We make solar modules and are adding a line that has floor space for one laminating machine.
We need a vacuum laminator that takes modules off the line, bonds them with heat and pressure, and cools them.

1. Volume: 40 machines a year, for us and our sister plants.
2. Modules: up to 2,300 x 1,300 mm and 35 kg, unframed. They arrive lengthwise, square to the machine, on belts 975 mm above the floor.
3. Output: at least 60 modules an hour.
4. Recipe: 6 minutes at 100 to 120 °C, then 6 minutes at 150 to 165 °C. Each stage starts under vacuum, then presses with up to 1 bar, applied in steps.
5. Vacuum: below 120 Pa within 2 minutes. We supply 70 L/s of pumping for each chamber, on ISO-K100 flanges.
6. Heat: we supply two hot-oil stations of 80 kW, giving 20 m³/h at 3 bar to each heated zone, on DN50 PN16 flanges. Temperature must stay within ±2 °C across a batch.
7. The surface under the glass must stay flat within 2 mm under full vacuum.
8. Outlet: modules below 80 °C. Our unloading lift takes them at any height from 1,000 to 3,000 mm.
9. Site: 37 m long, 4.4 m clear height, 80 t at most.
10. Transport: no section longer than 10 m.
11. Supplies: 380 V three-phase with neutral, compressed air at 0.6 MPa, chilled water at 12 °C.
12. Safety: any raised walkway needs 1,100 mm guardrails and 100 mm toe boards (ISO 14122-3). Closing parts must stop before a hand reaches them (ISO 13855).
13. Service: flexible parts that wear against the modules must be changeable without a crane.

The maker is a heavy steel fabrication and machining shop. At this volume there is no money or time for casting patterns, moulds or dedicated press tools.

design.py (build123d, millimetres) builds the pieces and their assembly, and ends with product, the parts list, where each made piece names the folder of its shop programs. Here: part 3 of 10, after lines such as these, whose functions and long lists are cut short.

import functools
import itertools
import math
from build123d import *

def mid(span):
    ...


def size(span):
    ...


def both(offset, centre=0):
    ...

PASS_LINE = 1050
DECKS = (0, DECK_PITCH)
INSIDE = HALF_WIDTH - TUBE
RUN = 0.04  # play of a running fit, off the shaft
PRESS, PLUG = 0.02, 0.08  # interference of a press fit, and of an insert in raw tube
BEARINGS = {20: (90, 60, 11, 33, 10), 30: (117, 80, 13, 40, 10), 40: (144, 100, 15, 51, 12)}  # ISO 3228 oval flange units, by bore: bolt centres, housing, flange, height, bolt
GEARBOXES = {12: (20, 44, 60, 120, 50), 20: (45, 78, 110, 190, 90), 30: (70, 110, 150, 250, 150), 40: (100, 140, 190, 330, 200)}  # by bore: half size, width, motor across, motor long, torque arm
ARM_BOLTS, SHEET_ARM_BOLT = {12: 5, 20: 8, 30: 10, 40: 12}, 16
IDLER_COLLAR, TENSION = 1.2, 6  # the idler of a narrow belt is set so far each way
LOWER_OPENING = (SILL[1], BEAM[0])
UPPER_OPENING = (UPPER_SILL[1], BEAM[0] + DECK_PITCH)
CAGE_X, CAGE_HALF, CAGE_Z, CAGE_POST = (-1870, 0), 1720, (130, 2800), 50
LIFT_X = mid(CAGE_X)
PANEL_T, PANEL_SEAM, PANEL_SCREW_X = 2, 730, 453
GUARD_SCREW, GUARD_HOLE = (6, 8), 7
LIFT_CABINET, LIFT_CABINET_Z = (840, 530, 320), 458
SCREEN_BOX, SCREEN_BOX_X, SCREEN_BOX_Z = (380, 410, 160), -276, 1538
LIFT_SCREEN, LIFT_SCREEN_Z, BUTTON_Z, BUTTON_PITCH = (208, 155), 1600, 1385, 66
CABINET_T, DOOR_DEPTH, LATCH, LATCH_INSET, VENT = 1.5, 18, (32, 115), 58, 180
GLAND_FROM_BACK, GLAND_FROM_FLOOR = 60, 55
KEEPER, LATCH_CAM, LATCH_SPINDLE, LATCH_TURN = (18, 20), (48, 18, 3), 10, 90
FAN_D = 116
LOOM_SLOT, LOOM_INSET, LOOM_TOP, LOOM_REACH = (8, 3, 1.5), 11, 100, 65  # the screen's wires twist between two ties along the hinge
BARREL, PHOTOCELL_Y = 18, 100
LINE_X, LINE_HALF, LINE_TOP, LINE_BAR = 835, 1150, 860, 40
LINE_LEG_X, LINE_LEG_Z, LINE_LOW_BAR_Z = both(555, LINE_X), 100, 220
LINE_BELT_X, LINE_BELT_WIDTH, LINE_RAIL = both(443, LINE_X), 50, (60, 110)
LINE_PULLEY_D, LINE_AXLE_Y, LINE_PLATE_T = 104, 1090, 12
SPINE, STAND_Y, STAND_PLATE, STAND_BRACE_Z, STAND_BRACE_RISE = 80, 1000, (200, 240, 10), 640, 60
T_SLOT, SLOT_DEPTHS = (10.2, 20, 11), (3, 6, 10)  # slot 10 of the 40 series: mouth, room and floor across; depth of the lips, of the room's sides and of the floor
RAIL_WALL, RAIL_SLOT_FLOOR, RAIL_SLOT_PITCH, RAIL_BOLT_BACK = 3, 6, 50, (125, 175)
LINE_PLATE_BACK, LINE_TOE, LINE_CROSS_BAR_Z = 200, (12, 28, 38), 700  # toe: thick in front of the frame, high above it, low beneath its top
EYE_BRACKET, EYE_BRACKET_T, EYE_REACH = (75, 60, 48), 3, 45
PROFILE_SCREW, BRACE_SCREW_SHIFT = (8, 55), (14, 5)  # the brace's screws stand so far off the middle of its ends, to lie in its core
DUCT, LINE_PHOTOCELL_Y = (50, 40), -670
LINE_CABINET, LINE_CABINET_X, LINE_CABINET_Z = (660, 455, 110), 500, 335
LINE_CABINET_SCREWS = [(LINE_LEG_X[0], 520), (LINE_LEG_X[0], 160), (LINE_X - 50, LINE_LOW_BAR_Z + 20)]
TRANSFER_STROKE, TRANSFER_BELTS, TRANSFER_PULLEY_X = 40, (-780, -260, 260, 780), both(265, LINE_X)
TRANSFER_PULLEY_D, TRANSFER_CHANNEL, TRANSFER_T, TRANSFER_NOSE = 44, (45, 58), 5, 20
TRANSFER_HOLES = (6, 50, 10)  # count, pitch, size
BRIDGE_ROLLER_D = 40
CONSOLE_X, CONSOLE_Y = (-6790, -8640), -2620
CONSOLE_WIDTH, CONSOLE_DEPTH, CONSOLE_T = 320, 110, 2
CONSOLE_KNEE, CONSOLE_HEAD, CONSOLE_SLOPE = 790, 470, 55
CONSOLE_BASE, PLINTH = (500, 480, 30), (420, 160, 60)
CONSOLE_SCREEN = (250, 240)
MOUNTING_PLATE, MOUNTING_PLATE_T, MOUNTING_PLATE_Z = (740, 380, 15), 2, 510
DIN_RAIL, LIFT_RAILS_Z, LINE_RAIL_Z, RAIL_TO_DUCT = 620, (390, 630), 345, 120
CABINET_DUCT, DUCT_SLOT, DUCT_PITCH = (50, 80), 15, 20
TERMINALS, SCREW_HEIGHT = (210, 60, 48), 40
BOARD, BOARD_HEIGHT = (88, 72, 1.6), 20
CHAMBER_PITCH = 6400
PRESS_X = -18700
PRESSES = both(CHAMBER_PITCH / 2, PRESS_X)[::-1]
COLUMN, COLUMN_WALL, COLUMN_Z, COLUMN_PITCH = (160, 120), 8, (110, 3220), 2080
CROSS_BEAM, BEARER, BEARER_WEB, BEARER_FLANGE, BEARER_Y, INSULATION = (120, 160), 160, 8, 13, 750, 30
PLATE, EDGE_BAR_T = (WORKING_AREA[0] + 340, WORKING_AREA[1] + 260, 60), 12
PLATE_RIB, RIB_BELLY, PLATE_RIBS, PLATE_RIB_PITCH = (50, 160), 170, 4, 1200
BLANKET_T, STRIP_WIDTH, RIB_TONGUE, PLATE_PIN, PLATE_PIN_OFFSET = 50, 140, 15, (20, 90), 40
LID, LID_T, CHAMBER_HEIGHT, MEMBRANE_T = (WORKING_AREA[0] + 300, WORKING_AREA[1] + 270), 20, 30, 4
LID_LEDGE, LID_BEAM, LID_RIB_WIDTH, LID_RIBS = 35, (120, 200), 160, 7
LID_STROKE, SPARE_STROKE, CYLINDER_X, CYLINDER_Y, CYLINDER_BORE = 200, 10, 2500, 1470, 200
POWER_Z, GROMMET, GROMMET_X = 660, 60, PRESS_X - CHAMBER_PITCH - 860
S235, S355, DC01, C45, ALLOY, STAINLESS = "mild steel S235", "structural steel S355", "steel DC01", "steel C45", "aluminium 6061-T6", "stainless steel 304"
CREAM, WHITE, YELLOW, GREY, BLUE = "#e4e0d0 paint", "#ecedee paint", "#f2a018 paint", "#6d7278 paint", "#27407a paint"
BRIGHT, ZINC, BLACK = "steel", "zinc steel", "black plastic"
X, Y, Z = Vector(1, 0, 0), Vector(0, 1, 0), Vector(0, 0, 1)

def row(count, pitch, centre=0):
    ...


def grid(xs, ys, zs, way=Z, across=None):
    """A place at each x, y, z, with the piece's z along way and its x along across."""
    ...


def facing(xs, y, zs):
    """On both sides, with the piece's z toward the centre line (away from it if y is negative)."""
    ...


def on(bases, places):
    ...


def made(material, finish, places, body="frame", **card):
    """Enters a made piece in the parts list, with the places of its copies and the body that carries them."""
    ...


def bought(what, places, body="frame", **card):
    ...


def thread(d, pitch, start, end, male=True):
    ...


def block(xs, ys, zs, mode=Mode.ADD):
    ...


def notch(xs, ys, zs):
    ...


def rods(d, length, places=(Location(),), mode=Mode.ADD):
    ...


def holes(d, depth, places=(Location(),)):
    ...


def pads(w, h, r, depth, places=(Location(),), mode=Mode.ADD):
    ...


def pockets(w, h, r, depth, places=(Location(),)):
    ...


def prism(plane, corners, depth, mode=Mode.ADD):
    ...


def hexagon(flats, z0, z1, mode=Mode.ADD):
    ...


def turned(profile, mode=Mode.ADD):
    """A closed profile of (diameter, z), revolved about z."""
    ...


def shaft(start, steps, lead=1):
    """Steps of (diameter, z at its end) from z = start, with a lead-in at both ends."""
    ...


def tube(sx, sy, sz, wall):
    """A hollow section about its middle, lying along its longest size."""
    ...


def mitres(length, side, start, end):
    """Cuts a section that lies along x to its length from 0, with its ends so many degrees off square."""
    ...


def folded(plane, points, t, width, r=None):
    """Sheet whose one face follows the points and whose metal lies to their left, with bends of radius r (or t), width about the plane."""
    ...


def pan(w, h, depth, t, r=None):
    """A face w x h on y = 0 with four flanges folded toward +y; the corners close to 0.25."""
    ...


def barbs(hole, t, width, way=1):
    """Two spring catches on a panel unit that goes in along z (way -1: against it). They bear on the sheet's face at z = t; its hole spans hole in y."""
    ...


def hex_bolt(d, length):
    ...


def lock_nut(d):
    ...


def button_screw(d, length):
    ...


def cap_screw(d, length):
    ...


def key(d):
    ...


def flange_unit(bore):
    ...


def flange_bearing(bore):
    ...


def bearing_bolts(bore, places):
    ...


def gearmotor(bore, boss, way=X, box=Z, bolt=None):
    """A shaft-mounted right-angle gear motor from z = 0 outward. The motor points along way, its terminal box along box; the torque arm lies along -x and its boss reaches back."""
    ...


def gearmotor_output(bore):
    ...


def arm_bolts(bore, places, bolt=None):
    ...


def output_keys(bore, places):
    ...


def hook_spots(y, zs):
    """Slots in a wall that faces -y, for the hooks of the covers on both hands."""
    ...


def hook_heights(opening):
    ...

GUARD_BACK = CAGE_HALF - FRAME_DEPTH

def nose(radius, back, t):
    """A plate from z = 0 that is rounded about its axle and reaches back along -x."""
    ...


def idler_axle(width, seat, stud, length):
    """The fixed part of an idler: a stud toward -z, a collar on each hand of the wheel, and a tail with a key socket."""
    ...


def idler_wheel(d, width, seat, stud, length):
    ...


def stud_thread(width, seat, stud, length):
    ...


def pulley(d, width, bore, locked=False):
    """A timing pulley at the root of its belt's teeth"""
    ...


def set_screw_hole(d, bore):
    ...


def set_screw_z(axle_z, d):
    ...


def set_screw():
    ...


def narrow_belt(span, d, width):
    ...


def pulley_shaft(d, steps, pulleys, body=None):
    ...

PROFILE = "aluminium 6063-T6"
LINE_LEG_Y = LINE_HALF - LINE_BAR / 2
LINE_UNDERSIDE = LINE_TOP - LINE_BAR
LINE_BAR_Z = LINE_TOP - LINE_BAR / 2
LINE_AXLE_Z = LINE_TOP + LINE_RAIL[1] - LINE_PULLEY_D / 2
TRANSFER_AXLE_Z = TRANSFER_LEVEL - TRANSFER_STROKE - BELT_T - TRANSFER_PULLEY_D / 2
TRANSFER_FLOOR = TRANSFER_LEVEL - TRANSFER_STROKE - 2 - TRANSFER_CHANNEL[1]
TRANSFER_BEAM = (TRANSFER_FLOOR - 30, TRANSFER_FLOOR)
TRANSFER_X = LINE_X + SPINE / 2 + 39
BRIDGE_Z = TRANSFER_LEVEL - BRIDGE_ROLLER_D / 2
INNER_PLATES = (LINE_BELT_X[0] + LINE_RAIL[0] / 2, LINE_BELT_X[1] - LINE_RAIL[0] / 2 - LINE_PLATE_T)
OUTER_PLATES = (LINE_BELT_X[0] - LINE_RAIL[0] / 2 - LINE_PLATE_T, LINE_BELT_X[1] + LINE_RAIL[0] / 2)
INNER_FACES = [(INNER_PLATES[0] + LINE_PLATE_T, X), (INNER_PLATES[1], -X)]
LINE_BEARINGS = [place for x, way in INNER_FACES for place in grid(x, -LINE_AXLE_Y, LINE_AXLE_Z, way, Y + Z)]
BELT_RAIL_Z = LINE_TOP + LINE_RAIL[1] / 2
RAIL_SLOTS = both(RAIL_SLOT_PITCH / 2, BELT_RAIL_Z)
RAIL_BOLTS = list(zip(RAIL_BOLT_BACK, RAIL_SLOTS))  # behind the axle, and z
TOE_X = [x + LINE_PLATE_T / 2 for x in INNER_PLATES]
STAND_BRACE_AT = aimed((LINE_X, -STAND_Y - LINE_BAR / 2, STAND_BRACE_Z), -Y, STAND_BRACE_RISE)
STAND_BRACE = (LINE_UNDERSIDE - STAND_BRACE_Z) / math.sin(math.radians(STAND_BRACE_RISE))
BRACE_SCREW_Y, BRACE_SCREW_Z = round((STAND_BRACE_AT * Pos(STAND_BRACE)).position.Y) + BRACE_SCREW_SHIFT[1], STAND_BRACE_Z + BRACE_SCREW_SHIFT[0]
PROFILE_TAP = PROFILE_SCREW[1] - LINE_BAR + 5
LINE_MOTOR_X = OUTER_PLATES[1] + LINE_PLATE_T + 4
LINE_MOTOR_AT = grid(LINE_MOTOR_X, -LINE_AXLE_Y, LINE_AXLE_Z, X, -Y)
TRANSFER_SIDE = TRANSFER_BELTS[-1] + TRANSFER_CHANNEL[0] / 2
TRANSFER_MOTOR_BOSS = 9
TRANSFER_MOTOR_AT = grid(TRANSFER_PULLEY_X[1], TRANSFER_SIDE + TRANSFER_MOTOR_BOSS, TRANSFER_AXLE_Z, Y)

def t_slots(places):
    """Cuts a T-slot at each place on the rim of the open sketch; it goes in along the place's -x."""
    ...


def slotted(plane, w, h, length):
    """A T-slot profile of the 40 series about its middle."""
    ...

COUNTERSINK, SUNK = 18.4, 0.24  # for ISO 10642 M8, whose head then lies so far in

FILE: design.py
@made(ALLOY, "aluminium", grid(LINE_X, -STAND_Y, 0))
def make_stand_plate():
    w, h, t = STAND_PLATE
    with BuildPart() as part:
        pads(w, h, 8, t)
        holes(13, t, grid(both(w / 2 - 25), both(h / 2 - 25), 0))
        turned([(0, 0), (COUNTERSINK, 0), (9, (COUNTERSINK - 9) / 2), (9, t), (0, t)], Mode.SUBTRACT)
    return part.part


@bought("ISO10642 M8x25", grid(LINE_X, -STAND_Y, SUNK, -Z))
def make_stand_plate_screw():
    head = COUNTERSINK - 2 * SUNK
    with BuildPart() as part:
        turned([(0, -25), (8, -25), (8, (8 - head) / 2), (head, 0), (0, 0)])
        hexagon(5, -3, 0, Mode.SUBTRACT)
    return part.part


@made(PROFILE, "aluminium", [STAND_BRACE_AT])
def make_stand_brace():
    ends = grid(LINE_X, -STAND_Y - LINE_BAR / 2, BRACE_SCREW_Z, -Y) + grid(LINE_X, BRACE_SCREW_Y, LINE_UNDERSIDE, -Z)
    with BuildPart() as part:
        slotted(Plane.YZ, LINE_BAR, LINE_BAR, 3 * STAND_BRACE)
        mitres(STAND_BRACE, LINE_BAR, STAND_BRACE_RISE, STAND_BRACE_RISE - 90)
        for place, depth in zip(on([STAND_BRACE_AT.inverse()], ends), (PROFILE_TAP + 4, PROFILE_TAP)):
            holes(PROFILE_SCREW[0], depth, [place])
    return part.part


@bought("ISO4762 M8x55", grid(LINE_X, (-STAND_Y, BRACE_SCREW_Y), LINE_TOP) + grid(LINE_X, LINE_BAR / 2 - STAND_Y, BRACE_SCREW_Z, Y)
        + grid(LINE_X, LINE_HALF, LINE_BAR_Z, Y) + grid(TOE_X, LINE_LEG_Y, LINE_UNDERSIDE, -Z))
def make_profile_screw():
    return cap_screw(*PROFILE_SCREW)


@bought("ISO4762 M8x70", grid(LINE_X, 1.5 * LINE_BAR - STAND_Y, LINE_CROSS_BAR_Z, Y))
def make_stand_screw():
    return cap_screw(8, 70)


def slotted_duct(length, width):
    """Along x, its back on y = 0 and its fingers toward -y."""
    with BuildPart() as part:
        block(both(length / 2), (-DUCT[1], 0), both(width / 2))
        notch(both(length / 2), (2 - DUCT[1], -2), both(width / 2 - 2))
        with Locations(*grid(row(int(length / 20), 20), -DUCT[1], 0)):
            Box(8, 6, width - 14, mode=Mode.SUBTRACT)
    return part.part


DUCT_SPAN = (SPINE / 2 - 15, (size(LINE_LEG_X) - LINE_BAR) / 2)
RISER_SPAN = (LINE_LOW_BAR_Z + LINE_BAR + 5, LINE_UNDERSIDE - DUCT[0] - 2)


@bought("slotted wiring duct 50 x 40, self-adhesive", grid(both(mid(DUCT_SPAN), LINE_X), DUCT[1] + 5 - LINE_HALF, LINE_UNDERSIDE - DUCT[0] / 2), material="PVC", finish="#6d6f70 plastic", grams=200)
def make_line_duct():
    return slotted_duct(size(DUCT_SPAN), DUCT[0])


@bought("slotted wiring duct 80 x 40, self-adhesive", grid(LINE_LEG_X[0] + LINE_BAR / 2 + 40, DUCT[1] + 5 - LINE_HALF, mid(RISER_SPAN), -X, Z), material="PVC", finish="#6d6f70 plastic", grams=280)
def make_line_riser_duct():
    return slotted_duct(size(RISER_SPAN), 80)


@made(PROFILE, "aluminium", grid(LINE_BELT_X, 0, BELT_RAIL_Z))
def make_line_belt_rail():
    """A hollow conveyor profile with two T-slots in each side."""
    (w, h), length, slots = LINE_RAIL, 2 * LINE_AXLE_Y - LINE_PULLEY_D - 16, both(RAIL_SLOT_PITCH / 2)
    with BuildPart() as part:
        with BuildSketch(Plane.XZ.offset(-length / 2)):
            RectangleRounded(w, h, 3)
            RectangleRounded(w - 2 * RAIL_WALL, h - 2 * RAIL_WALL, 1, mode=Mode.SUBTRACT)
            boss = SLOT_DEPTHS[2] + RAIL_SLOT_FLOOR
            with Locations(*itertools.product(both((w - boss) / 2), slots)):
                RectangleRounded(boss, T_SLOT[1] + 2 * RAIL_WALL, 2)
            t_slots([Rot(Z=turn) * Pos(w / 2, z) for turn in (0, 180) for z in slots])
        extrude(amount=length)
        for back, z in RAIL_BOLTS:
            holes(9, w, grid(-w / 2, both(LINE_AXLE_Y - back), z - BELT_RAIL_Z, X))
        holes(6, w / 2, grid(0, LINE_PHOTOCELL_Y, slots[0], X))
    return part.part


def line_plate(axle, bolt):
    """An end plate of a belt rail, whose toe stands on the frame; its y points down. Two bolts clamp the rail between an inner and an outer one."""
    foot = LINE_AXLE_Z - LINE_TOP
    nose(LINE_PULLEY_D / 2 - 2, LINE_PLATE_BACK, LINE_PLATE_T)
    block((0, LINE_HALF - LINE_AXLE_Y), (foot - LINE_TOE[1], foot), (0, LINE_PLATE_T))
    holes(axle, LINE_PLATE_T)
    holes(bolt, LINE_PLATE_T, [Pos(-back, LINE_AXLE_Z - z) for back, z in RAIL_BOLTS])


def near_ends(xs):
    return grid(xs, -LINE_AXLE_Y, LINE_AXLE_Z, X, -Y)


def far_ends(xs):
    return grid([x + LINE_PLATE_T for x in xs], LINE_AXLE_Y, LINE_AXLE_Z, -X, Y)


@made(S235, WHITE, near_ends(INNER_PLATES))
def make_line_bearing_plate():
    """Its toe hooks over the end bar and is screwed to it."""
    (t, high, low), face, foot = LINE_TOE, LINE_HALF - LINE_AXLE_Y, LINE_AXLE_Z - LINE_TOP
    with BuildPart() as part:
        line_plate(26, 9)
        block((face, face + t), (foot - high, foot + low), (0, LINE_PLATE_T))
        holes(GUARD_HOLE, t, grid(face, LINE_AXLE_Z - LINE_BAR_Z, LINE_PLATE_T / 2, X))
        holes(BEARINGS[20][4], LINE_PLATE_T, PolarLocations(BEARINGS[20][0] / 2, 2, 45).locations)
    return part.part


@made(S235, WHITE, near_ends(OUTER_PLATES) + far_ends(OUTER_PLATES))
def make_line_outer_plate():
    with BuildPart() as part:
        line_plate(26, 8)
        holes(ARM_BOLTS[20], LINE_PLATE_T, grid(-GEARBOXES[20][4], 0, 0))
    return part.part


@made(S235, WHITE, far_ends(INNER_PLATES))
def make_line_idler_plate():
    with BuildPart() as part:
        line_plate(12, 9)
        pockets(12.5 + 2 * TENSION, 12.5, 7, LINE_PLATE_T)
        holes(PROFILE_SCREW[0], PROFILE_TAP, grid(LINE_LEG_Y - LINE_AXLE_Y, LINE_AXLE_Z - LINE_TOP, LINE_PLATE_T / 2, -Y))
    return part.part


@bought("ISO4762 M8x80", [place for x, way in INNER_FACES for back, z in RAIL_BOLTS for place in grid(x, both(LINE_AXLE_Y - back), z, way)])
def make_rail_bolt():
    return cap_screw(8, 80)


EYE_AT = Vector(INNER_PLATES[0], LINE_PHOTOCELL_Y, RAIL_SLOTS[0])


@bought("ISO4762 M6x20", grid(TOE_X, -LINE_HALF - LINE_TOE[0], LINE_BAR_Z, -Y) + grid(*(EYE_AT + X * EYE_BRACKET_T), X))
def make_toe_screw():
    return cap_screw(6, 20)


EYE_SHELF = EYE_BRACKET[2] - 16


@made(S235, WHITE, grid(*EYE_AT))
def make_photocell_bracket():
    (reach, w, h), t = EYE_BRACKET, EYE_BRACKET_T
    with BuildPart() as part:
        folded(Plane.XZ, [(reach, EYE_SHELF), (0, EYE_SHELF), (0, EYE_SHELF - h)], t, w)
        holes(GUARD_HOLE, t, grid(0, 0, 0, X))
        holes(BARREL, t, grid(EYE_REACH, 0, EYE_SHELF, -Z))
    return part.part


EYE_SOCKET = grid(0, 0, -24, -Z)


@bought("diffuse photoelectric sensor 45 x 24 x 40 on a threaded base M18, 24 V 0.6 W, range 300", grid(*(EYE_AT + (EYE_REACH, 0, EYE_SHELF))), finish=BLACK, grams=60,
        threads=[thread(BARREL, 1, (0, 0, 0), (0, 0, -12))])
def make_line_photocell():
    """It looks up at the arriving module and stops the belts."""
    with BuildPart() as part:
        pads(45, 24, 3, 40)
        pockets(30, 14, 3, 1, grid(0, 0, 39))
        shaft(EYE_SOCKET[0].position.Z, [(15, -12), (BARREL, 2)])
    return part.part


@bought(flange_unit(20), LINE_BEARINGS, finish="blackened steel", grams=450)
def make_line_bearing():
    return flange_bearing(20)


@bought("ISO4017 M10x20", bearing_bolts(20, LINE_BEARINGS))
def make_line_bearing_bolt():
    return hex_bolt(10, 20)


LINE_SEAT = 80  # the shaft is relieved between the bearings' seats, so that it slides through them
LINE_SHAFT = (OUTER_PLATES[0] + 2, [(20 - RUN, INNER_PLATES[0] + LINE_SEAT), (19.5, INNER_PLATES[1] - LINE_SEAT), (20 - RUN, LINE_MOTOR_X + GEARBOXES[20][1])])


@made(C45, BRIGHT, grid(0, -LINE_AXLE_Y, LINE_AXLE_Z, X, -Y), "line belts")
def make_line_shaft():
    return pulley_shaft(20, LINE_SHAFT, LINE_BELT_X)


@bought("timing pulley T10, 34 teeth, bore 20", grid(LINE_BELT_X, -LINE_AXLE_Y, LINE_AXLE_Z, X, -Y), "line belts", finish="aluminium", grams=1200, threads=set_screw_hole(LINE_PULLEY_D, 20))
def make_line_pulley():
    return pulley(LINE_PULLEY_D, LINE_RAIL[0] - 2, 20, locked=True)


@bought("ISO4026 M6x12", grid(LINE_BELT_X, -LINE_AXLE_Y, set_screw_z(LINE_AXLE_Z, 20)) + grid(TRANSFER_PULLEY_X[1], TRANSFER_BELTS, set_screw_z(TRANSFER_AXLE_Z, 12)),
        lambda at: "line belts" if at.Y < -TRANSFER_SIDE else "transfer belts")
def make_line_set_screw():
    return set_screw()


LINE_IDLER, LINE_STUD = "idler pulley 104 x 57 with two ball bearings, on a stud M12 x 28", (LINE_RAIL[0], 20, 12, 28)
LINE_IDLERS = grid(LINE_BELT_X[0], LINE_AXLE_Y, LINE_AXLE_Z, -X) + grid(LINE_BELT_X[1], LINE_AXLE_Y, LINE_AXLE_Z, X)


@bought(LINE_IDLER, LINE_IDLERS, lambda at: f"line idler {1 + (at.X > LINE_X)}", finish="aluminium", grams=1000)
def make_line_idler():
    return idler_wheel(LINE_PULLEY_D, *LINE_STUD)


@bought(LINE_IDLER, LINE_IDLERS, finish="blackened steel", grams=180, threads=stud_thread(*LINE_STUD))
def make_line_idler_axle():
    return idler_axle(*LINE_STUD)


@bought("ISO7040 M12", on(LINE_IDLERS, grid(0, 0, -LINE_RAIL[0] / 2 - LINE_PLATE_T, -Z)))
def make_line_idler_nut():
    return lock_nut(12)


@bought("timing belt 50 T10, polyurethane with green fabric, pin-joined in place", grid(LINE_BELT_X, 0, LINE_AXLE_Z, X), material="rubber PU", finish="#1d6b52 rubber", grams=1100)
def make_line_belt():
    return narrow_belt(2 * LINE_AXLE_Y, LINE_PULLEY_D, LINE_BELT_WIDTH)


LINE_MOTOR = "worm gear motor 380 V 0.2 kW, 25:1, hollow shaft 20"


@bought(LINE_MOTOR, LINE_MOTOR_AT, finish=BLUE, grams=6500)
def make_line_motor():
    return gearmotor(20, 4)


@bought(LINE_MOTOR, LINE_MOTOR_AT, "line belts", finish=BRIGHT, grams=250)
def make_line_motor_output():
    return gearmotor_output(20)


@bought("parallel key DIN 6885 A 6x6x50", output_keys(20, LINE_MOTOR_AT), "line belts", finish=BRIGHT, grams=14)
def make_line_key():
    return key(20)


@bought("ISO4017 M8x20", arm_bolts(20, LINE_MOTOR_AT))
def make_line_arm_bolt():
    return hex_bolt(8, 20)


@made(S235, WHITE, grid(LINE_LEG_X[0], both(LINE_HALF - 10), LINE_TOP))
def make_bridge_bracket():
    with BuildPart() as part:
        block(both(LINE_BAR / 2 - 2), both(5), (0, BRIDGE_Z - LINE_TOP + 14))
        pockets(40, 12.2, 7, 10, grid(0, -5, BRIDGE_Z - LINE_TOP + 14, Y, Z))
    return part.part


def roller_shell(d, length, axle):
    with BuildPart() as part:
        turned([(axle + RUN, -length / 2), (d, -length / 2), (d, length / 2), (axle + RUN, length / 2), (axle + RUN, length / 2 - 20), (d - 6, length / 2 - 20), (d - 6, 20 - length / 2), (axle + RUN, 20 - length / 2)])
    return part.part


def roller_axle(d, shell, between, length):
    with BuildPart() as part:
        shaft(-length / 2, [(d, 0.2 - between / 2), (d + 6, -0.1 - shell / 2), (d, 0.1 + shell / 2), (d + 6, between / 2 - 0.2), (d, length / 2)])
    return part.part


BRIDGE_ROLLER = "conveyor roller 40 x 2260, rubber covered, axle 12"


@bought(BRIDGE_ROLLER, grid(LINE_LEG_X[0], 0, BRIDGE_Z, Y), "bridge roller", finish=BLACK, grams=3600)
def make_bridge_roller():
    return roller_shell(BRIDGE_ROLLER_D, 2 * LINE_HALF - 40, 12)


@bought(BRIDGE_ROLLER, grid(LINE_LEG_X[0], 0, BRIDGE_Z, Y), finish=ZINC, grams=2000)
def make_bridge_roller_axle():
    return roller_axle(12, 2 * LINE_HALF - 40, 2 * LINE_HALF - 30, 2 * LINE_HALF)


TRANSFER_SLOT = (40, 8.4, 4.2, TRANSFER_CHANNEL[0] + 1, grid(TRANSFER_PULLEY_X[0] - LINE_X + TENSION - 20, TRANSFER_CHANNEL[0] / 2, TRANSFER_AXLE_Z - TRANSFER_FLOOR, -Y))
TRANSFER_CYLINDER = "guided compact air cylinder, bore 63, stroke 40"
TRANSFER_CYLINDER_AT = grid(TRANSFER_X, 0, TRANSFER_BEAM[0])
TRANSFER_PORTS = grid(both(24), -87, -105, -Y)


@bought(TRANSFER_CYLINDER, TRANSFER_CYLINDER_AT, finish="aluminium", grams=3900)
def make_transfer_cylinder():
    with BuildPart() as part:
        block(both(39), both(81), (-120, -18))
        rods(16, 6, on(TRANSFER_PORTS, grid(0, 0, -6)))
        holes(20, 102, grid(0, both(62), -120))
        holes(20, 30, grid(0, 0, -48))
        holes(63, TRANSFER_STROKE + 20, grid(0, 0, -108))
        holes(11, 78, grid(-39, both(40), LINE_BAR_Z - TRANSFER_BEAM[0], X))
    return part.part


@bought(TRANSFER_CYLINDER, TRANSFER_CYLINDER_AT, "transfer lift", finish=BRIGHT, grams=2200, threads=[thread(8, 1.25, (0, y, 0), (0, y, -16), male=False) for y in both(35)])
def make_transfer_cylinder_rod():
    with BuildPart() as part:
        block(both(35), both(79), (-16, 0))
        rods(20 - RUN, 92, grid(0, row(3, 62), -108))
        rods(63 - RUN, 20, grid(0, 0, -108))
        holes(8, 16, grid(0, both(35), -16))
    return part.part


@bought("ISO4017 M10x110", grid(TRANSFER_X + 39, both(40), LINE_BAR_Z, X))
def make_transfer_cylinder_bolt():
    return hex_bolt(10, 110)


@made(S235, CREAM, grid(TRANSFER_X, 0, mid(TRANSFER_BEAM)), "transfer lift")
def make_transfer_beam():
    with BuildPart() as part:
        tube(80, 2 * TRANSFER_SIDE, size(TRANSFER_BEAM), 3)
        holes(9, size(TRANSFER_BEAM), grid(0, both(35), 0, -Z))
        holes(24, size(TRANSFER_BEAM), grid(0, both(35), 0))
    return part.part


@bought("ISO4017 M8x16", grid(TRANSFER_X, both(35), TRANSFER_BEAM[0] + 3), "transfer lift")
def make_transfer_beam_bolt():
    return hex_bolt(8, 16)


@made(S235, CREAM, grid(LINE_X, TRANSFER_BELTS, TRANSFER_FLOOR), "transfer lift")
def make_transfer_channel():
    (w, h), reach, z = TRANSFER_CHANNEL, size(TRANSFER_PULLEY_X) / 2, TRANSFER_AXLE_Z - TRANSFER_FLOOR
    with BuildPart() as part:
        block(both(reach + 25), both(w / 2), (0, h))
        notch(both(reach + 25), both(w / 2 - TRANSFER_T), (TRANSFER_T, h))
        fillet([edge for edge in part.edges().filter_by(Axis.Y) if edge.center().Z > h - 1], TRANSFER_NOSE)
        holes(16, w, grid(reach, -w / 2, z, Y))
        pockets(*TRANSFER_SLOT)
        holes(TRANSFER_HOLES[2], w, grid(row(*TRANSFER_HOLES[:2]), -w / 2, z, Y))
        holes(ARM_BOLTS[12], w / 2, grid(reach - GEARBOXES[12][4], 0, z, Y))
    return part.part


@bought("flanged plain bush 12 x 16 x 8, sintered bronze", [place for y in TRANSFER_BELTS[2:] for place in facing(TRANSFER_PULLEY_X[1], y + TRANSFER_CHANNEL[0] / 2, TRANSFER_AXLE_Z)],
        "transfer lift", finish="bronze", grams=6)
def make_transfer_bush():
    with BuildPart() as part:
        turned([(12, -2), (22, -2), (22, 0), (16 + 2 * PRESS, 0), (16 + 2 * PRESS, TRANSFER_T + 0.9), (12, TRANSFER_T + 0.9)])
    return part.part


TRANSFER_SHAFT = (-TRANSFER_SIDE - 8, [(12 - RUN, TRANSFER_SIDE + TRANSFER_MOTOR_BOSS + GEARBOXES[12][1])])


@made(C45, BRIGHT, grid(TRANSFER_PULLEY_X[1], 0, TRANSFER_AXLE_Z, Y), "transfer belts")
def make_transfer_shaft():
    return pulley_shaft(12, TRANSFER_SHAFT, [TRANSFER_BELTS])


@bought("timing pulley T5, 30 teeth, bore 12", grid(TRANSFER_PULLEY_X[1], TRANSFER_BELTS, TRANSFER_AXLE_Z, Y), "transfer belts", finish="aluminium", grams=140, threads=set_screw_hole(TRANSFER_PULLEY_D, 12))
def make_transfer_pulley():
    return pulley(TRANSFER_PULLEY_D, TRANSFER_CHANNEL[0] - 2 * TRANSFER_T - 2, 12, locked=True)


TRANSFER_IDLER, TRANSFER_STUD = "idler pulley 44 x 32 with two ball bearings, on a stud M8 x 15", (TRANSFER_CHANNEL[0] - 2 * TRANSFER_T, 15, 8, 15)
TRANSFER_IDLERS = grid(TRANSFER_PULLEY_X[0], TRANSFER_BELTS, TRANSFER_AXLE_Z, Y)


@bought(TRANSFER_IDLER, TRANSFER_IDLERS, lambda at: f"transfer idler {TRANSFER_BELTS.index(round(at.Y)) + 1}", finish="aluminium", grams=150)
def make_transfer_idler():
    return idler_wheel(TRANSFER_PULLEY_D, *TRANSFER_STUD)


@bought(TRANSFER_IDLER, TRANSFER_IDLERS, "transfer lift", finish="blackened steel", grams=55, threads=stud_thread(*TRANSFER_STUD))
def make_transfer_axle():
    return idler_axle(*TRANSFER_STUD)


@bought("ISO7040 M8", on(TRANSFER_IDLERS, grid(0, 0, -TRANSFER_CHANNEL[0] / 2, -Z)), "transfer lift")
def make_transfer_idler_nut():
    return lock_nut(8)


@bought("timing belt 32 T5, white polyurethane, pin-joined in place", grid(LINE_X, TRANSFER_BELTS, TRANSFER_AXLE_Z, Y), "transfer lift", material="rubber PU", finish="#ece9dc rubber", grams=110)
def make_transfer_belt():
    return narrow_belt(size(TRANSFER_PULLEY_X), TRANSFER_PULLEY_D, 32)


TRANSFER_MOTOR = "right-angle gear motor 24 V 60 W, 36:1, hollow shaft 12"


@bought(TRANSFER_MOTOR, TRANSFER_MOTOR_AT, "transfer lift", finish=GREY, grams=1800)
def make_transfer_motor():
    return gearmotor(12, TRANSFER_MOTOR_BOSS, Y)


@bought(TRANSFER_MOTOR, TRANSFER_MOTOR_AT, "transfer belts", finish=BRIGHT, grams=60)
def make_transfer_motor_output():
    return gearmotor_output(12)


@bought("parallel key DIN 6885 A 4x4x28", output_keys(12, TRANSFER_MOTOR_AT), "transfer belts", finish=BRIGHT, grams=3)
def make_transfer_key():
    return key(12)


@bought("ISO4017 M5x20", arm_bolts(12, TRANSFER_MOTOR_AT), "transfer lift")
def make_transfer_arm_bolt():
    return hex_bolt(5, 20)


# ---------------------------------------------------------------- cabinets; each is built with its back on y = 0 and its door toward +y
CABINETS = {
    "Lift cabinet": (LIFT_CABINET, grid(LIFT_X, -GUARD_BACK - PANEL_T, LIFT_CABINET_Z, across=-X)),
    "Screen box": (SCREEN_BOX, grid(SCREEN_BOX_X, -CAGE_HALF, SCREEN_BOX_Z, across=-X)),
    "Line cabinet": (LINE_CABINET, grid(LINE_CABINET_X, -LINE_HALF, LINE_CABINET_Z, across=-X)),
}
DOOR_FACE = DOOR_DEPTH + 1
HINGE_OFFSET, HINGE_LENGTH = 4.5, 360
GLAND = 25


def door_of(at):
    return "line cabinet door" if at.X > 0 else "frame" if at.X < CAGE_X[0] else "screen box door" if at.Z > PASS_LINE else "lift cabinet door"


def door_place(name):
    (_, _, depth), place = CABINETS[name]
    return on(place, grid(0, depth + DOOR_FACE, 0, across=-X))


def hinge_place(name):
    (w, _, depth), place = CABINETS[name]
    return on(place, grid(w / 2 + HINGE_OFFSET, depth + 0.5, 0))


def latch_spot(name):
    return grid(CABINETS[name][0][0] / 2 - LATCH_INSET, 0, 0, Y)


def gland_spot(name):
    w, h, _ = CABINETS[name][0]
    return grid(-w / 2, GLAND_FROM_BACK, GLAND_FROM_FLOOR - h / 2, X)


VENT_SPOT = grid(-LIFT_CABINET[0] / 2, VENT / 2 + 50, LIFT_CABINET[1] / 2 - VENT / 2 - 55, X)
FLOOR_GLAND_SPOTS = grid((100 - LIFT_CABINET[0] / 2, 120), 110, -LIFT_CABINET[1] / 2)  # the second, for the supply
BACK_GROMMET_X, BACK_GROMMET_Z = 150, 250
BACK_GROMMET_SPOT = grid(-BACK_GROMMET_X, 0, BACK_GROMMET_Z - LIFT_CABINET_Z, Y)
LINE_GLAND_SPOT, LINE_GROMMET_SPOT = (grid(x, LINE_CABINET[2] / 2, -LINE_CABINET[1] / 2) for x in (260, -240))
SCREEN_SPOT = grid(0, 0, LIFT_SCREEN_Z - SCREEN_BOX_Z, Y)
BUTTON_SPOTS = grid(row(5, BUTTON_PITCH), 0, BUTTON_Z - SCREEN_BOX_Z, Y)


def rim_lip(x, depth, z=0):
    """Folded in at the rim of the pan's side at x."""
    points = [(x - math.copysign(KEEPER[0], x), depth), (x, depth), (x, depth - 4 * CABINET_T)]
    notch(both(2 * CABINET_T, x), (depth - 3 * CABINET_T, depth), both(KEEPER[1] / 2 + CABINET_T, z))
    folded(Plane.XY.offset(z), points if x < 0 else points[::-1], CABINET_T, KEEPER[1])

def cabinet_shell(w, h, depth):
    """A pan with a lip behind which the latch's cam turns."""
    pan(w, h, depth, CABINET_T)
    rim_lip(-w / 2, depth)


def cabinet(name):
    cabinet_shell(*CABINETS[name][0])
    holes(GLAND, CABINET_T, gland_spot(name))


def door(name):
    pan(*CABINETS[name][0][:2], DOOR_DEPTH, CABINET_T)
    pockets(LATCH[0] + 0.2, LATCH[1] + 0.2, 4, CABINET_T, latch_spot(name))


def panel_unit(w, h, rim, proud, deep, t):
    """A bezel before a sheet on z = 0, and a body that snaps into its cut-out."""
    pads(w, h, 4, proud, grid(0, 0, -proud))
    pads(w - rim[0] - 0.2, h - rim[1] - 0.2, 2, deep)
    barbs(h - rim[1], t, w / 2)


@made(DC01, WHITE, CABINETS["Lift cabinet"][1])
def make_lift_cabinet():
    with BuildPart() as part:
        cabinet("Lift cabinet")
        pockets(VENT - 24, VENT - 24, 2, CABINET_T, VENT_SPOT)
        holes(GLAND, CABINET_T, FLOOR_GLAND_SPOTS)
        holes(GROMMET, CABINET_T, BACK_GROMMET_SPOT)
        pockets(VENT - 24, 6, 3, CABINET_T, grid(LIFT_CABINET[0] / 2, LIFT_CABINET[2] / 2, row(24, 14, 40), -X))  # the fan's air leaves here
    return part.part


@made(DC01, WHITE, door_place("Lift cabinet"), door_of)
def make_lift_cabinet_door():
    with BuildPart() as part:
        door("Lift cabinet")
    return part.part


@made(DC01, WHITE, CABINETS["Screen box"][1])
def make_screen_box():
    w, _, depth = SCREEN_BOX
    with BuildPart() as part:
        cabinet("Screen box")
        rim_lip(w / 2, depth, LOOM_TOP)
        pockets(*LOOM_SLOT, CABINET_T, grid(w / 2 - LOOM_INSET, depth, LOOM_TOP, -Y, Z))
    return part.part


@made(DC01, WHITE, door_place("Screen box"), door_of)
def make_screen_box_door():
    w, h, _ = SCREEN_BOX
    with BuildPart() as part:
        door("Screen box")
        pockets(*LOOM_SLOT, CABINET_T, grid(LOOM_REACH - w / 2, both(3, LOOM_INSET), -h / 2))
        pockets(LIFT_SCREEN[0] - 16, LIFT_SCREEN[1] - 16, 2, CABINET_T, SCREEN_SPOT)
        holes(22.3, CABINET_T, BUTTON_SPOTS)  # IEC 60947-5-1
    return part.part


@made(DC01, CREAM, CABINETS["Line cabinet"][1])
def make_line_cabinet():
    with BuildPart() as part:
        cabinet_shell(*LINE_CABINET)
        holes(GLAND, CABINET_T, LINE_GLAND_SPOT)
        holes(GROMMET, CABINET_T, LINE_GROMMET_SPOT)
        holes(7, CABINET_T, [Pos(LINE_CABINET_X - x, 0, z - LINE_CABINET_Z) * Rot(X=-90) for x, z in LINE_CABINET_SCREWS])
    return part.part


@bought("ISO7380 M6x8", [Pos(x, -LINE_HALF - CABINET_T, z) * Rot(X=90) for x, z in LINE_CABINET_SCREWS])
def make_cabinet_screw():
    return button_screw(*GUARD_SCREW)


@made(DC01, CREAM, door_place("Line cabinet"), door_of)
def make_line_cabinet_door():
    with BuildPart() as part:
        door("Line cabinet")
    return part.part


HINGE = "weld-on continuous hinge 360 long"
HINGES = [place for name in CABINETS for place in hinge_place(name)]


def hinge_leaf(side, knuckles):
    block((-HINGE_OFFSET, -2.5), (side * 4.2, side * 14), both(HINGE_LENGTH / 2))
    for span in knuckles:
        rods(8, size(span), grid(0, 0, span[0]))
        block((-HINGE_OFFSET, -2.5), (0, side * 5), span)


@bought(HINGE, HINGES, material=S235, finish=WHITE, grams=110)
def make_hinge_fixed_leaf():
    with BuildPart() as part:
        hinge_leaf(-1, [(-HINGE_LENGTH / 2, -90.1), (90.1, HINGE_LENGTH / 2)])
        Cylinder(2, HINGE_LENGTH)
    return part.part


@bought(HINGE, HINGES, door_of, material=S235, finish=WHITE, grams=100)
def make_hinge_door_leaf():
    with BuildPart() as part:
        hinge_leaf(1, [both(90)])
        Cylinder(2.05, HINGE_LENGTH, mode=Mode.SUBTRACT)
    return part.part


PANEL_LOCK = "flush panel lock 32 x 115 with key cylinder, swing handle and quarter-turn cam, snap-in from behind"
LATCHES = [place for name in CABINETS for place in on(door_place(name), latch_spot(name))]
CAM_Z = DOOR_FACE + CABINET_T + 0.1


@bought(PANEL_LOCK, LATCHES, door_of, finish="#8a8d90 paint", grams=160)
def make_door_latch():
    w, h = LATCH
    with BuildPart() as part:
        barbs(h + 0.2, 0, w / 2, -1)
        notch(both(w), both(h), (-10, -4))
        pads(w, h, 4, 20, grid(0, 0, -4))
        pads(w + 8, h + 8, 4, 2, grid(0, 0, CABINET_T))
        rods(20, CAM_Z - 0.1)
        pockets(18, 62, 3, 2, grid(0, -18, -4))
        rods(16, 2, grid(0, 34, -6))
        pockets(8, 2, 0.5, 6, grid(0, 34, -6, across=Y))  # it opens to the electrician's key only, EN 60204-1
        turned([(0, 4), (14, 4), (14, 8), (LATCH_SPINDLE, 8), (LATCH_SPINDLE, CAM_Z), (0, CAM_Z)], Mode.SUBTRACT)
    return part.part


@bought(PANEL_LOCK, LATCHES, lambda at: f"{door_of(at)} cam", finish=ZINC, grams=35)
def make_door_latch_cam():
    (reach, w, t), ramp = LATCH_CAM, 5
    with BuildPart() as part:
        shaft(4.1, [(14 - RUN, 7.9), (LATCH_SPINDLE - RUN, CAM_Z), (w - 2, CAM_Z + t + 2)], 0.5)
        prism(Plane.YZ.offset(-w / 2), [(ramp - w / 2, CAM_Z), (w / 2 - ramp, CAM_Z), (w / 2, CAM_Z + t / 2), (w / 2, CAM_Z + t), (-w / 2, CAM_Z + t), (-w / 2, CAM_Z + t / 2)], reach + w / 2)
    return part.part


@bought("filter fan 180, 24 V 10 W, snap-in", on(CABINETS["Lift cabinet"][1], VENT_SPOT), material="ABS", finish="#b5aca0 plastic", grams=700)
def make_cabinet_fan():
    with BuildPart() as part:
        panel_unit(VENT, VENT, (24, 24), 6, 60, CABINET_T)
        pockets(VENT - 32, 7, 2, 12, grid(0, row(13, 12), -6))
        pockets(VENT - 32, VENT - 32, 2, 16, grid(0, 0, 6))
        holes(FAN_D, 60, grid(0, 0, 6))
        rods(0.4 * FAN_D, 34, grid(0, 0, 26))
        pads(FAN_D + 4, 5, 1, 4, grid(0, 0, 56) + grid(0, 0, 56, across=Y))
        for blade in PolarLocations(0, 5):
            pads(30, 2, 0.5, FAN_D / 2 - 4, [blade * Pos(Z=40) * Rot(Y=90) * Rot(Z=45)])
    return part.part


PLATE_FACE = -GUARD_BACK - PANEL_T - CABINET_T - MOUNTING_PLATE[2]


@made("galvanised steel DX51D", ZINC, grid(LIFT_X, PLATE_FACE, MOUNTING_PLATE_Z))
def make_lift_mounting_plate():
    with BuildPart() as part:
        pan(*MOUNTING_PLATE, MOUNTING_PLATE_T)
    return part.part


LOWER_RAIL, UPPER_RAIL = (grid(LIFT_X, PLATE_FACE, z, -Y) for z in LIFT_RAILS_Z)
LINE_DIN_RAIL = grid(LINE_CABINET_X, -LINE_HALF - CABINET_T, LINE_RAIL_Z, -Y)
CABINET_DUCTS = on(LOWER_RAIL + LINE_DIN_RAIL, grid(0, RAIL_TO_DUCT, 0))


def clipped(rail, slot):
    """The place on a rail that faces that slot of the duct, counted from the middle."""
    return on(rail, grid(slot * DUCT_PITCH, 0, 0))


@bought(f"DIN rail EN 60715, 35 x 7.5 x {DIN_RAIL}", LOWER_RAIL + UPPER_RAIL + LINE_DIN_RAIL, material=DC01, finish=ZINC, grams=230)
def make_din_rail():
    half = [(13.5, 0), (13.5, 6.5), (17.5, 6.5), (17.5, 7.5), (12.5, 7.5), (12.5, 1)]
    with BuildPart() as part:
        prism(Plane.YZ.offset(-DIN_RAIL / 2), half + [(-y, z) for y, z in half[::-1]], DIN_RAIL)
    return part.part


@bought("slotted wiring duct 50 x 80 with lid, self-adhesive", CABINET_DUCTS, material="PVC", finish="#6d6f70 plastic", grams=450)
def make_cabinet_duct():
    w, h = CABINET_DUCT
    with BuildPart() as part:
        block(both(DIN_RAIL / 2), both(w / 2), (0, h))
        notch(both(DIN_RAIL / 2), both(w / 2 - 2), (2, h - 2))
        with Locations(*grid(row(DIN_RAIL // DUCT_PITCH, DUCT_PITCH), 0, h / 2)):
            Box(DUCT_SLOT, w, h - 16, mode=Mode.SUBTRACT)
        for slot in (-7, -1):  # the fingers on both hands are broken out for thick bundles
            notch(both(DUCT_PITCH, slot * DUCT_PITCH), both(w / 2), both(h / 2 - 8, h / 2))
    return part.part


def rail_clip(w):
    """The foot of a unit, with its two catches behind the rail's lips."""
    notch(both(w), both(17), (0, 7.5))
    notch(both(w), both(17.6), (6.4, 7.5))


def rail_unit(w, h, depth, poles):
    """A case that snaps on the rail, with a row of terminal screws on a step at top and bottom."""
    step = SCREW_HEIGHT + 12
    block(both(w / 2), both(h / 2), (4, step))
    block(both(w / 2), both(h / 2 - 18), (step, depth))
    holes(5, 4, grid(row(poles, w / poles), both(h / 2 - 9), step - 4))
    rail_clip(w)


@bought("row of 40 two-tier spring terminals with earth bar, 2.5 mm2, for DIN rail", clipped(LOWER_RAIL, -2), material="PA6", finish="#9a9da0 plastic", grams=400)
def make_lift_terminals():
    length, height, depth = TERMINALS
    with BuildPart() as part:
        block(both(length / 2), both(height / 2), (4, depth))
        rail_clip(length)
    return part.part


def on_rail(what, places, grams, finish="#d5d6d2 plastic"):
    return bought(f"{what}, for DIN rail", places, material="PA6", finish=finish, grams=grams)


@on_rail("lockable isolator switch, 4 poles and earth terminal, 400 V 25 A", clipped(UPPER_RAIL + LINE_DIN_RAIL, -13), 300)
def make_isolator():
    with BuildPart() as part:
        rail_unit(72, 85, 70, 5)
        rods(40, 4, grid(0, 0, 70))
        pads(44, 10, 5, 16, grid(0, 0, 74))
    return part.part


@on_rail("circuit breakers 400 V on a comb bar: 3 poles C10, 3 poles C4, 1 pole and neutral C4", clipped(UPPER_RAIL + LINE_DIN_RAIL, -7), 950)
def make_circuit_breakers():
    with BuildPart() as part:
        rail_unit(144, 85, 70, 8)
        for span in ((-68, -22), (-14, 32), (40, 68)):
            block(span, (2, 10), (70, 80))
    return part.part


@on_rail("contactor 400 V 18 A with mirror contact, coil 24 V 4 W", clipped(UPPER_RAIL, -2), 480)
def make_contactor():
    with BuildPart() as part:
        rail_unit(45, 80, 95, 5)
    return part.part


def power_supply(w):
    with BuildPart() as part:
        rail_unit(w, 96, 110, 6)
    return part.part


@on_rail("power supply 230 V to 24 V, limited to 3.8 A by its electronic fuse", clipped(UPPER_RAIL, 1), 450, "#b9bcc0 plastic")
def make_power_supply():
    return power_supply(45)


@on_rail("power supply 230 V to 24 V 10 A, with electronic fuse", clipped(LINE_DIN_RAIL, -1), 900, "#b9bcc0 plastic")
def make_line_power_supply():
    return power_supply(60)


@on_rail("safety relay, two channels, monitored reset, four safe contacts, 24 V 2 W", clipped(UPPER_RAIL, 4), 320, "#e8c020 plastic")
def make_safety_relay():
    with BuildPart() as part:
        rail_unit(54, 100, 115, 8)
    return part.part


@on_rail("programmable controller 24 V 12 W, 16 inputs with counter, 16 outputs, RS-485", clipped(UPPER_RAIL, 10), 450, "#4a4e54 plastic")
def make_controller():
    with BuildPart() as part:
        rail_unit(150, 90, 80, 20)
    return part.part


def inverter(w, h, depth):
    with BuildPart() as part:
        rail_unit(w, h, depth, 7)
        pockets(w - 20, 24, 2, 1, grid(0, h / 2 - 40, depth - 1))
        rods(16, 8, grid(0, 0, depth))
    return part.part


@on_rail("frequency inverter 380 V 2.2 kW with braking resistor, brake contact and RS-485", clipped(LOWER_RAIL, 12), 1600, "#33363a plastic")
def make_hoist_inverter():
    return inverter(87, 140, 155)


@on_rail("frequency inverter 380 V 0.4 kW with two-channel safe torque off and RS-485", clipped(LOWER_RAIL, 7) + clipped(LINE_DIN_RAIL, 4), 800, "#33363a plastic")
def make_belt_inverter():
    return inverter(68, 128, 112)


@on_rail("DC motor controller 24 V 5 A with two-channel safe torque off, RS-485, two inputs, and two outputs and a sensor supply fused at 0.5 A", clipped(LINE_DIN_RAIL, 9), 160, "#4a4e54 plastic")
def make_transfer_drive():
    with BuildPart() as part:
        rail_unit(45, 100, 100, 6)
    return part.part


@on_rail("5/2 solenoid air valve 24 V 2 W with manual override, throttles and silencers", clipped(LINE_DIN_RAIL, 13), 240, "aluminium")
def make_transfer_valve():
    with BuildPart() as part:
        block(both(24), (-50, 20), (4, 56))
        pads(22, 36, 3, 30, grid(0, 32, SCREW_HEIGHT - 15))
        rods(12, 22, grid(both(14), -20, 56))
        rail_clip(24)
    return part.part


BOARD_CARRIER_AT = clipped(LOWER_RAIL, -13)


@on_rail("snap-in carrier for a board 72 wide", BOARD_CARRIER_AT, 60, "#3f8f4f plastic")
def make_board_carrier():
    w, h, t = BOARD
    with BuildPart() as part:
        block(both(w / 2 + 2), both(h / 2 + 2), (4, BOARD_HEIGHT + t + 2))
        notch(both(w / 2 + 0.2), both(h / 2 - 2), (10, BOARD_HEIGHT))
        notch(both(w / 2 + 0.2), both(h / 2 + 0.1), (BOARD_HEIGHT, BOARD_HEIGHT + t + 0.05))
        notch(both(w / 2 + 0.2), both(h / 2 - 0.5), (BOARD_HEIGHT, BOARD_HEIGHT + t + 2))
        rail_clip(w)
    return part.part


@made("FR4", "#1f6b3a plastic", on(BOARD_CARRIER_AT, grid(0, 0, BOARD_HEIGHT)))
def make_relay_board():
    """One relay releases the hoist's brake, the other tells the laminator that the lift stands at a deck."""
    w, h, t = BOARD
    with BuildPart() as part:
        block(both(w / 2), both(h / 2), (0, t))
    return part.part


EARTH_STUDS = on(CABINET_DUCTS[:1], grid(-DIN_RAIL / 2 - 40, 0, 0)) + on(LINE_DIN_RAIL, grid(DUCT_PITCH, -RAIL_TO_DUCT, 0))


@bought("weld-on earth stud M6 with toothed lock washer and nut", EARTH_STUDS, material=S235, finish=ZINC, grams=9)
def make_earth_stud():
    with BuildPart() as part:
        shaft(0, [(14, 3), (6, 16)], 0.5)
        rods(11, 0.8, grid(0, 0, 4.2))
        hexagon(10, 5, 10)
    return part.part


def screen(w, h, t):
    with BuildPart() as part:
        panel_unit(w, h, (16, 16), 6, 34, t)
        pockets(w - 28, h - 40, 2, 1.5, grid(0, -5, -6))
    return part.part


@bought("touch panel 7 inch, 24 V 8 W", on(door_place("Screen box"), SCREEN_SPOT), door_of, finish="#33363a plastic", grams=700)
def make_lift_screen():
    return screen(*LIFT_SCREEN, CABINET_T)


# ---------------------------------------------------------------- consoles
CONSOLES = grid(CONSOLE_X, CONSOLE_Y, 0)
CONSOLE_FOOT = CONSOLE_BASE[2] + PLINTH[2]
UP_HEAD = Vector(0, math.cos(math.radians(CONSOLE_SLOPE)), math.sin(math.radians(CONSOLE_SLOPE)))
INTO_HEAD = UP_HEAD.cross(X)
HEAD_TOP = Z * CONSOLE_KNEE + UP_HEAD * CONSOLE_HEAD
CONSOLE_OUTLINE = [(CONSOLE_DEPTH, CONSOLE_FOOT), (CONSOLE_DEPTH, CONSOLE_KNEE - CONSOLE_DEPTH * math.tan(math.radians(45 - CONSOLE_SLOPE / 2))),
                   tuple(HEAD_TOP + INTO_HEAD * CONSOLE_DEPTH)[1:], tuple(HEAD_TOP)[1:], (0, CONSOLE_KNEE), (0, CONSOLE_FOOT)]
CONSOLE_GLAND_SPOT = grid(100, CONSOLE_DEPTH, CONSOLE_FOOT + 30, -Y)


def head_spots(xs, up):
    spot = Z * CONSOLE_KNEE + UP_HEAD * up
    return grid(xs, spot.Y, spot.Z, INTO_HEAD)


CONSOLE_SCREEN_SPOT, CONSOLE_BUTTON_SPOTS = head_spots(0, 310), head_spots(row(3, 85), 110)


@made(S235, CREAM, CONSOLES)
def make_console_base():
    w, d, t = CONSOLE_BASE
    with BuildPart() as part:
        block(both(w / 2), (-60, d - 60), (0, t))
        chamfer(part.edges().filter_by(Axis.Z), 40)
    return part.part


@made(DC01, WHITE, on(CONSOLES, grid(0, CONSOLE_DEPTH / 2 - 10, CONSOLE_FOOT, Y)))
def make_console_plinth():
    with BuildPart() as part:
        pan(*PLINTH, CONSOLE_T)
    return part.part


@made(DC01, WHITE, CONSOLES)
def make_console_front():
    with BuildPart() as part:
        folded(Plane.YZ, CONSOLE_OUTLINE[2:], CABINET_T, CONSOLE_WIDTH - 2 * CONSOLE_T)
        pockets(CONSOLE_SCREEN[0] - 16, CONSOLE_SCREEN[1] - 16, 2, CONSOLE_T, CONSOLE_SCREEN_SPOT)
        holes(22.3, CONSOLE_T, CONSOLE_BUTTON_SPOTS)
    return part.part


@made(DC01, WHITE, CONSOLES)
def make_console_back():
    under_top = HEAD_TOP + INTO_HEAD * CONSOLE_DEPTH - UP_HEAD * CONSOLE_T
    with BuildPart() as part:
        folded(Plane.YZ, [*CONSOLE_OUTLINE[:2], tuple(under_top)[1:]], CABINET_T, CONSOLE_WIDTH - 2 * CONSOLE_T)
        holes(GLAND, CONSOLE_T, CONSOLE_GLAND_SPOT)
    return part.part


@made(DC01, WHITE, on(CONSOLES, grid(both((CONSOLE_WIDTH - CONSOLE_T) / 2), 0, 0)))
def make_console_side():
    with BuildPart() as part:
        prism(Plane.YZ.offset(-CONSOLE_T / 2), CONSOLE_OUTLINE, CONSOLE_T)
    return part.part


@bought("touch panel 12 inch, 24 V 18 W", on(CONSOLES, CONSOLE_SCREEN_SPOT), finish="#33363a plastic", grams=1800)
def make_console_screen():
    return screen(*CONSOLE_SCREEN, CABINET_T)


def mushroom(z):
    turned([(d, z - proud) for d, proud in ((0, 0), (50, 0), (50, 3), (28, 4), (28, 20), (40, 22), (40, 30), (30, 35), (0, 36))])


def button_body(t=CABINET_T):
    turned([(0, 0), (22.1, 0), (22.1, t), (23.3, t), (21, 8), (21, 45), (0, 45)])


@bought("push button 22 mm, 24 V, snap-in", on(door_place("Screen box"), BUTTON_SPOTS[:2] + BUTTON_SPOTS[3:]) + on(CONSOLES, CONSOLE_BUTTON_SPOTS[:2]), door_of, material="PA6", finish="#9fa3a0 plastic", grams=40)
def make_push_button():
    with BuildPart() as part:
        button_body()
        turned([(0, 0), (29, 0), (29, -8), (27, -11), (22, -11), (22, -9), (0, -9)])
    return part.part


@bought("emergency stop button 22 mm, mushroom 40, two break contacts, snap-in", on(door_place("Screen box"), BUTTON_SPOTS[2:3]) + on(CONSOLES, CONSOLE_BUTTON_SPOTS[2:]), door_of, material="PA6", finish="#b3261e plastic", grams=70)
def make_stop_button():
    with BuildPart() as part:
        button_body()
        mushroom(0)
    return part.part


GLANDS = on(CABINETS["Screen box"][1], gland_spot("Screen box")) + on(CABINETS["Lift cabinet"][1], gland_spot("Lift cabinet") + FLOOR_GLAND_SPOTS)
GLANDS += on(CABINETS["Line cabinet"][1], LINE_GLAND_SPOT) + on(CONSOLES, CONSOLE_GLAND_SPOT)
SCREEN_GLAND, HOIST_GLAND, FLOOR_GLAND, LIFT_SUPPLY_GLAND, LINE_SUPPLY_GLAND, *CONSOLE_GLANDS = GLANDS
CABINET_GROMMETS = on(CABINETS["Lift cabinet"][1], BACK_GROMMET_SPOT) + on(CABINETS["Line cabinet"][1], LINE_GROMMET_SPOT)


@bought("snap-in cable gland M25", GLANDS, material="PA6", finish=BLACK, grams=22)
def make_cable_gland():
    with BuildPart() as part:
        turned([(16, -28), (24, -28), (30, -22), (30, -6), (GLAND - 0.2, -6), (GLAND - 0.2, CABINET_T), (GLAND + 1, CABINET_T), (GLAND - 2, 8), (16, 8)])
        hexagon(33, -6, 0)
        holes(16, 40, grid(0, 0, -30))
    return part.part


# ---------------------------------------------------------------- press frames
MODULES, CHAMBERS = grid(PRESSES, 0, 0), grid(PRESSES, 0, DECKS)
COLUMN_Y = INSIDE - COLUMN[1] / 2
PLATE_BOTTOM = PASS_LINE - PLATE[2]
RIB_BOTTOM = PLATE_BOTTOM - PLATE_RIB[1]
BEARER_TOP = RIB_BOTTOM - INSULATION
FRAME_Z = (PASS_LINE, PASS_LINE + CHAMBER_HEIGHT)
SKIN_Z = (FRAME_Z[1] + MEMBRANE_T, FRAME_Z[1] + MEMBRANE_T + LID_T)
LID_TOP = SKIN_Z[1] + LID_BEAM[1]
LOCK_Z = SKIN_Z[1] + LID_STROKE + 45
PRESS_BAYS = row(3, COLUMN_PITCH)
TRAY_Z, TRAY_END = BEARER_TOP - BEARER, PRESS_X + CHAMBER_PITCH
LOCK_SLOT_Z = LOCK_Z - 120
PLATE_PIN_X, PLATE_PIN_SEAT = PLATE_RIB_PITCH / 2, PLATE_PIN[0] - 1.5 * PRESS
COLUMN_HOOKS = hook_spots(-COLUMN[1] / 2, [mid(opening) + z - mid(COLUMN_Z) for opening in (LOWER_OPENING, UPPER_OPENING) for z in hook_heights(opening)])
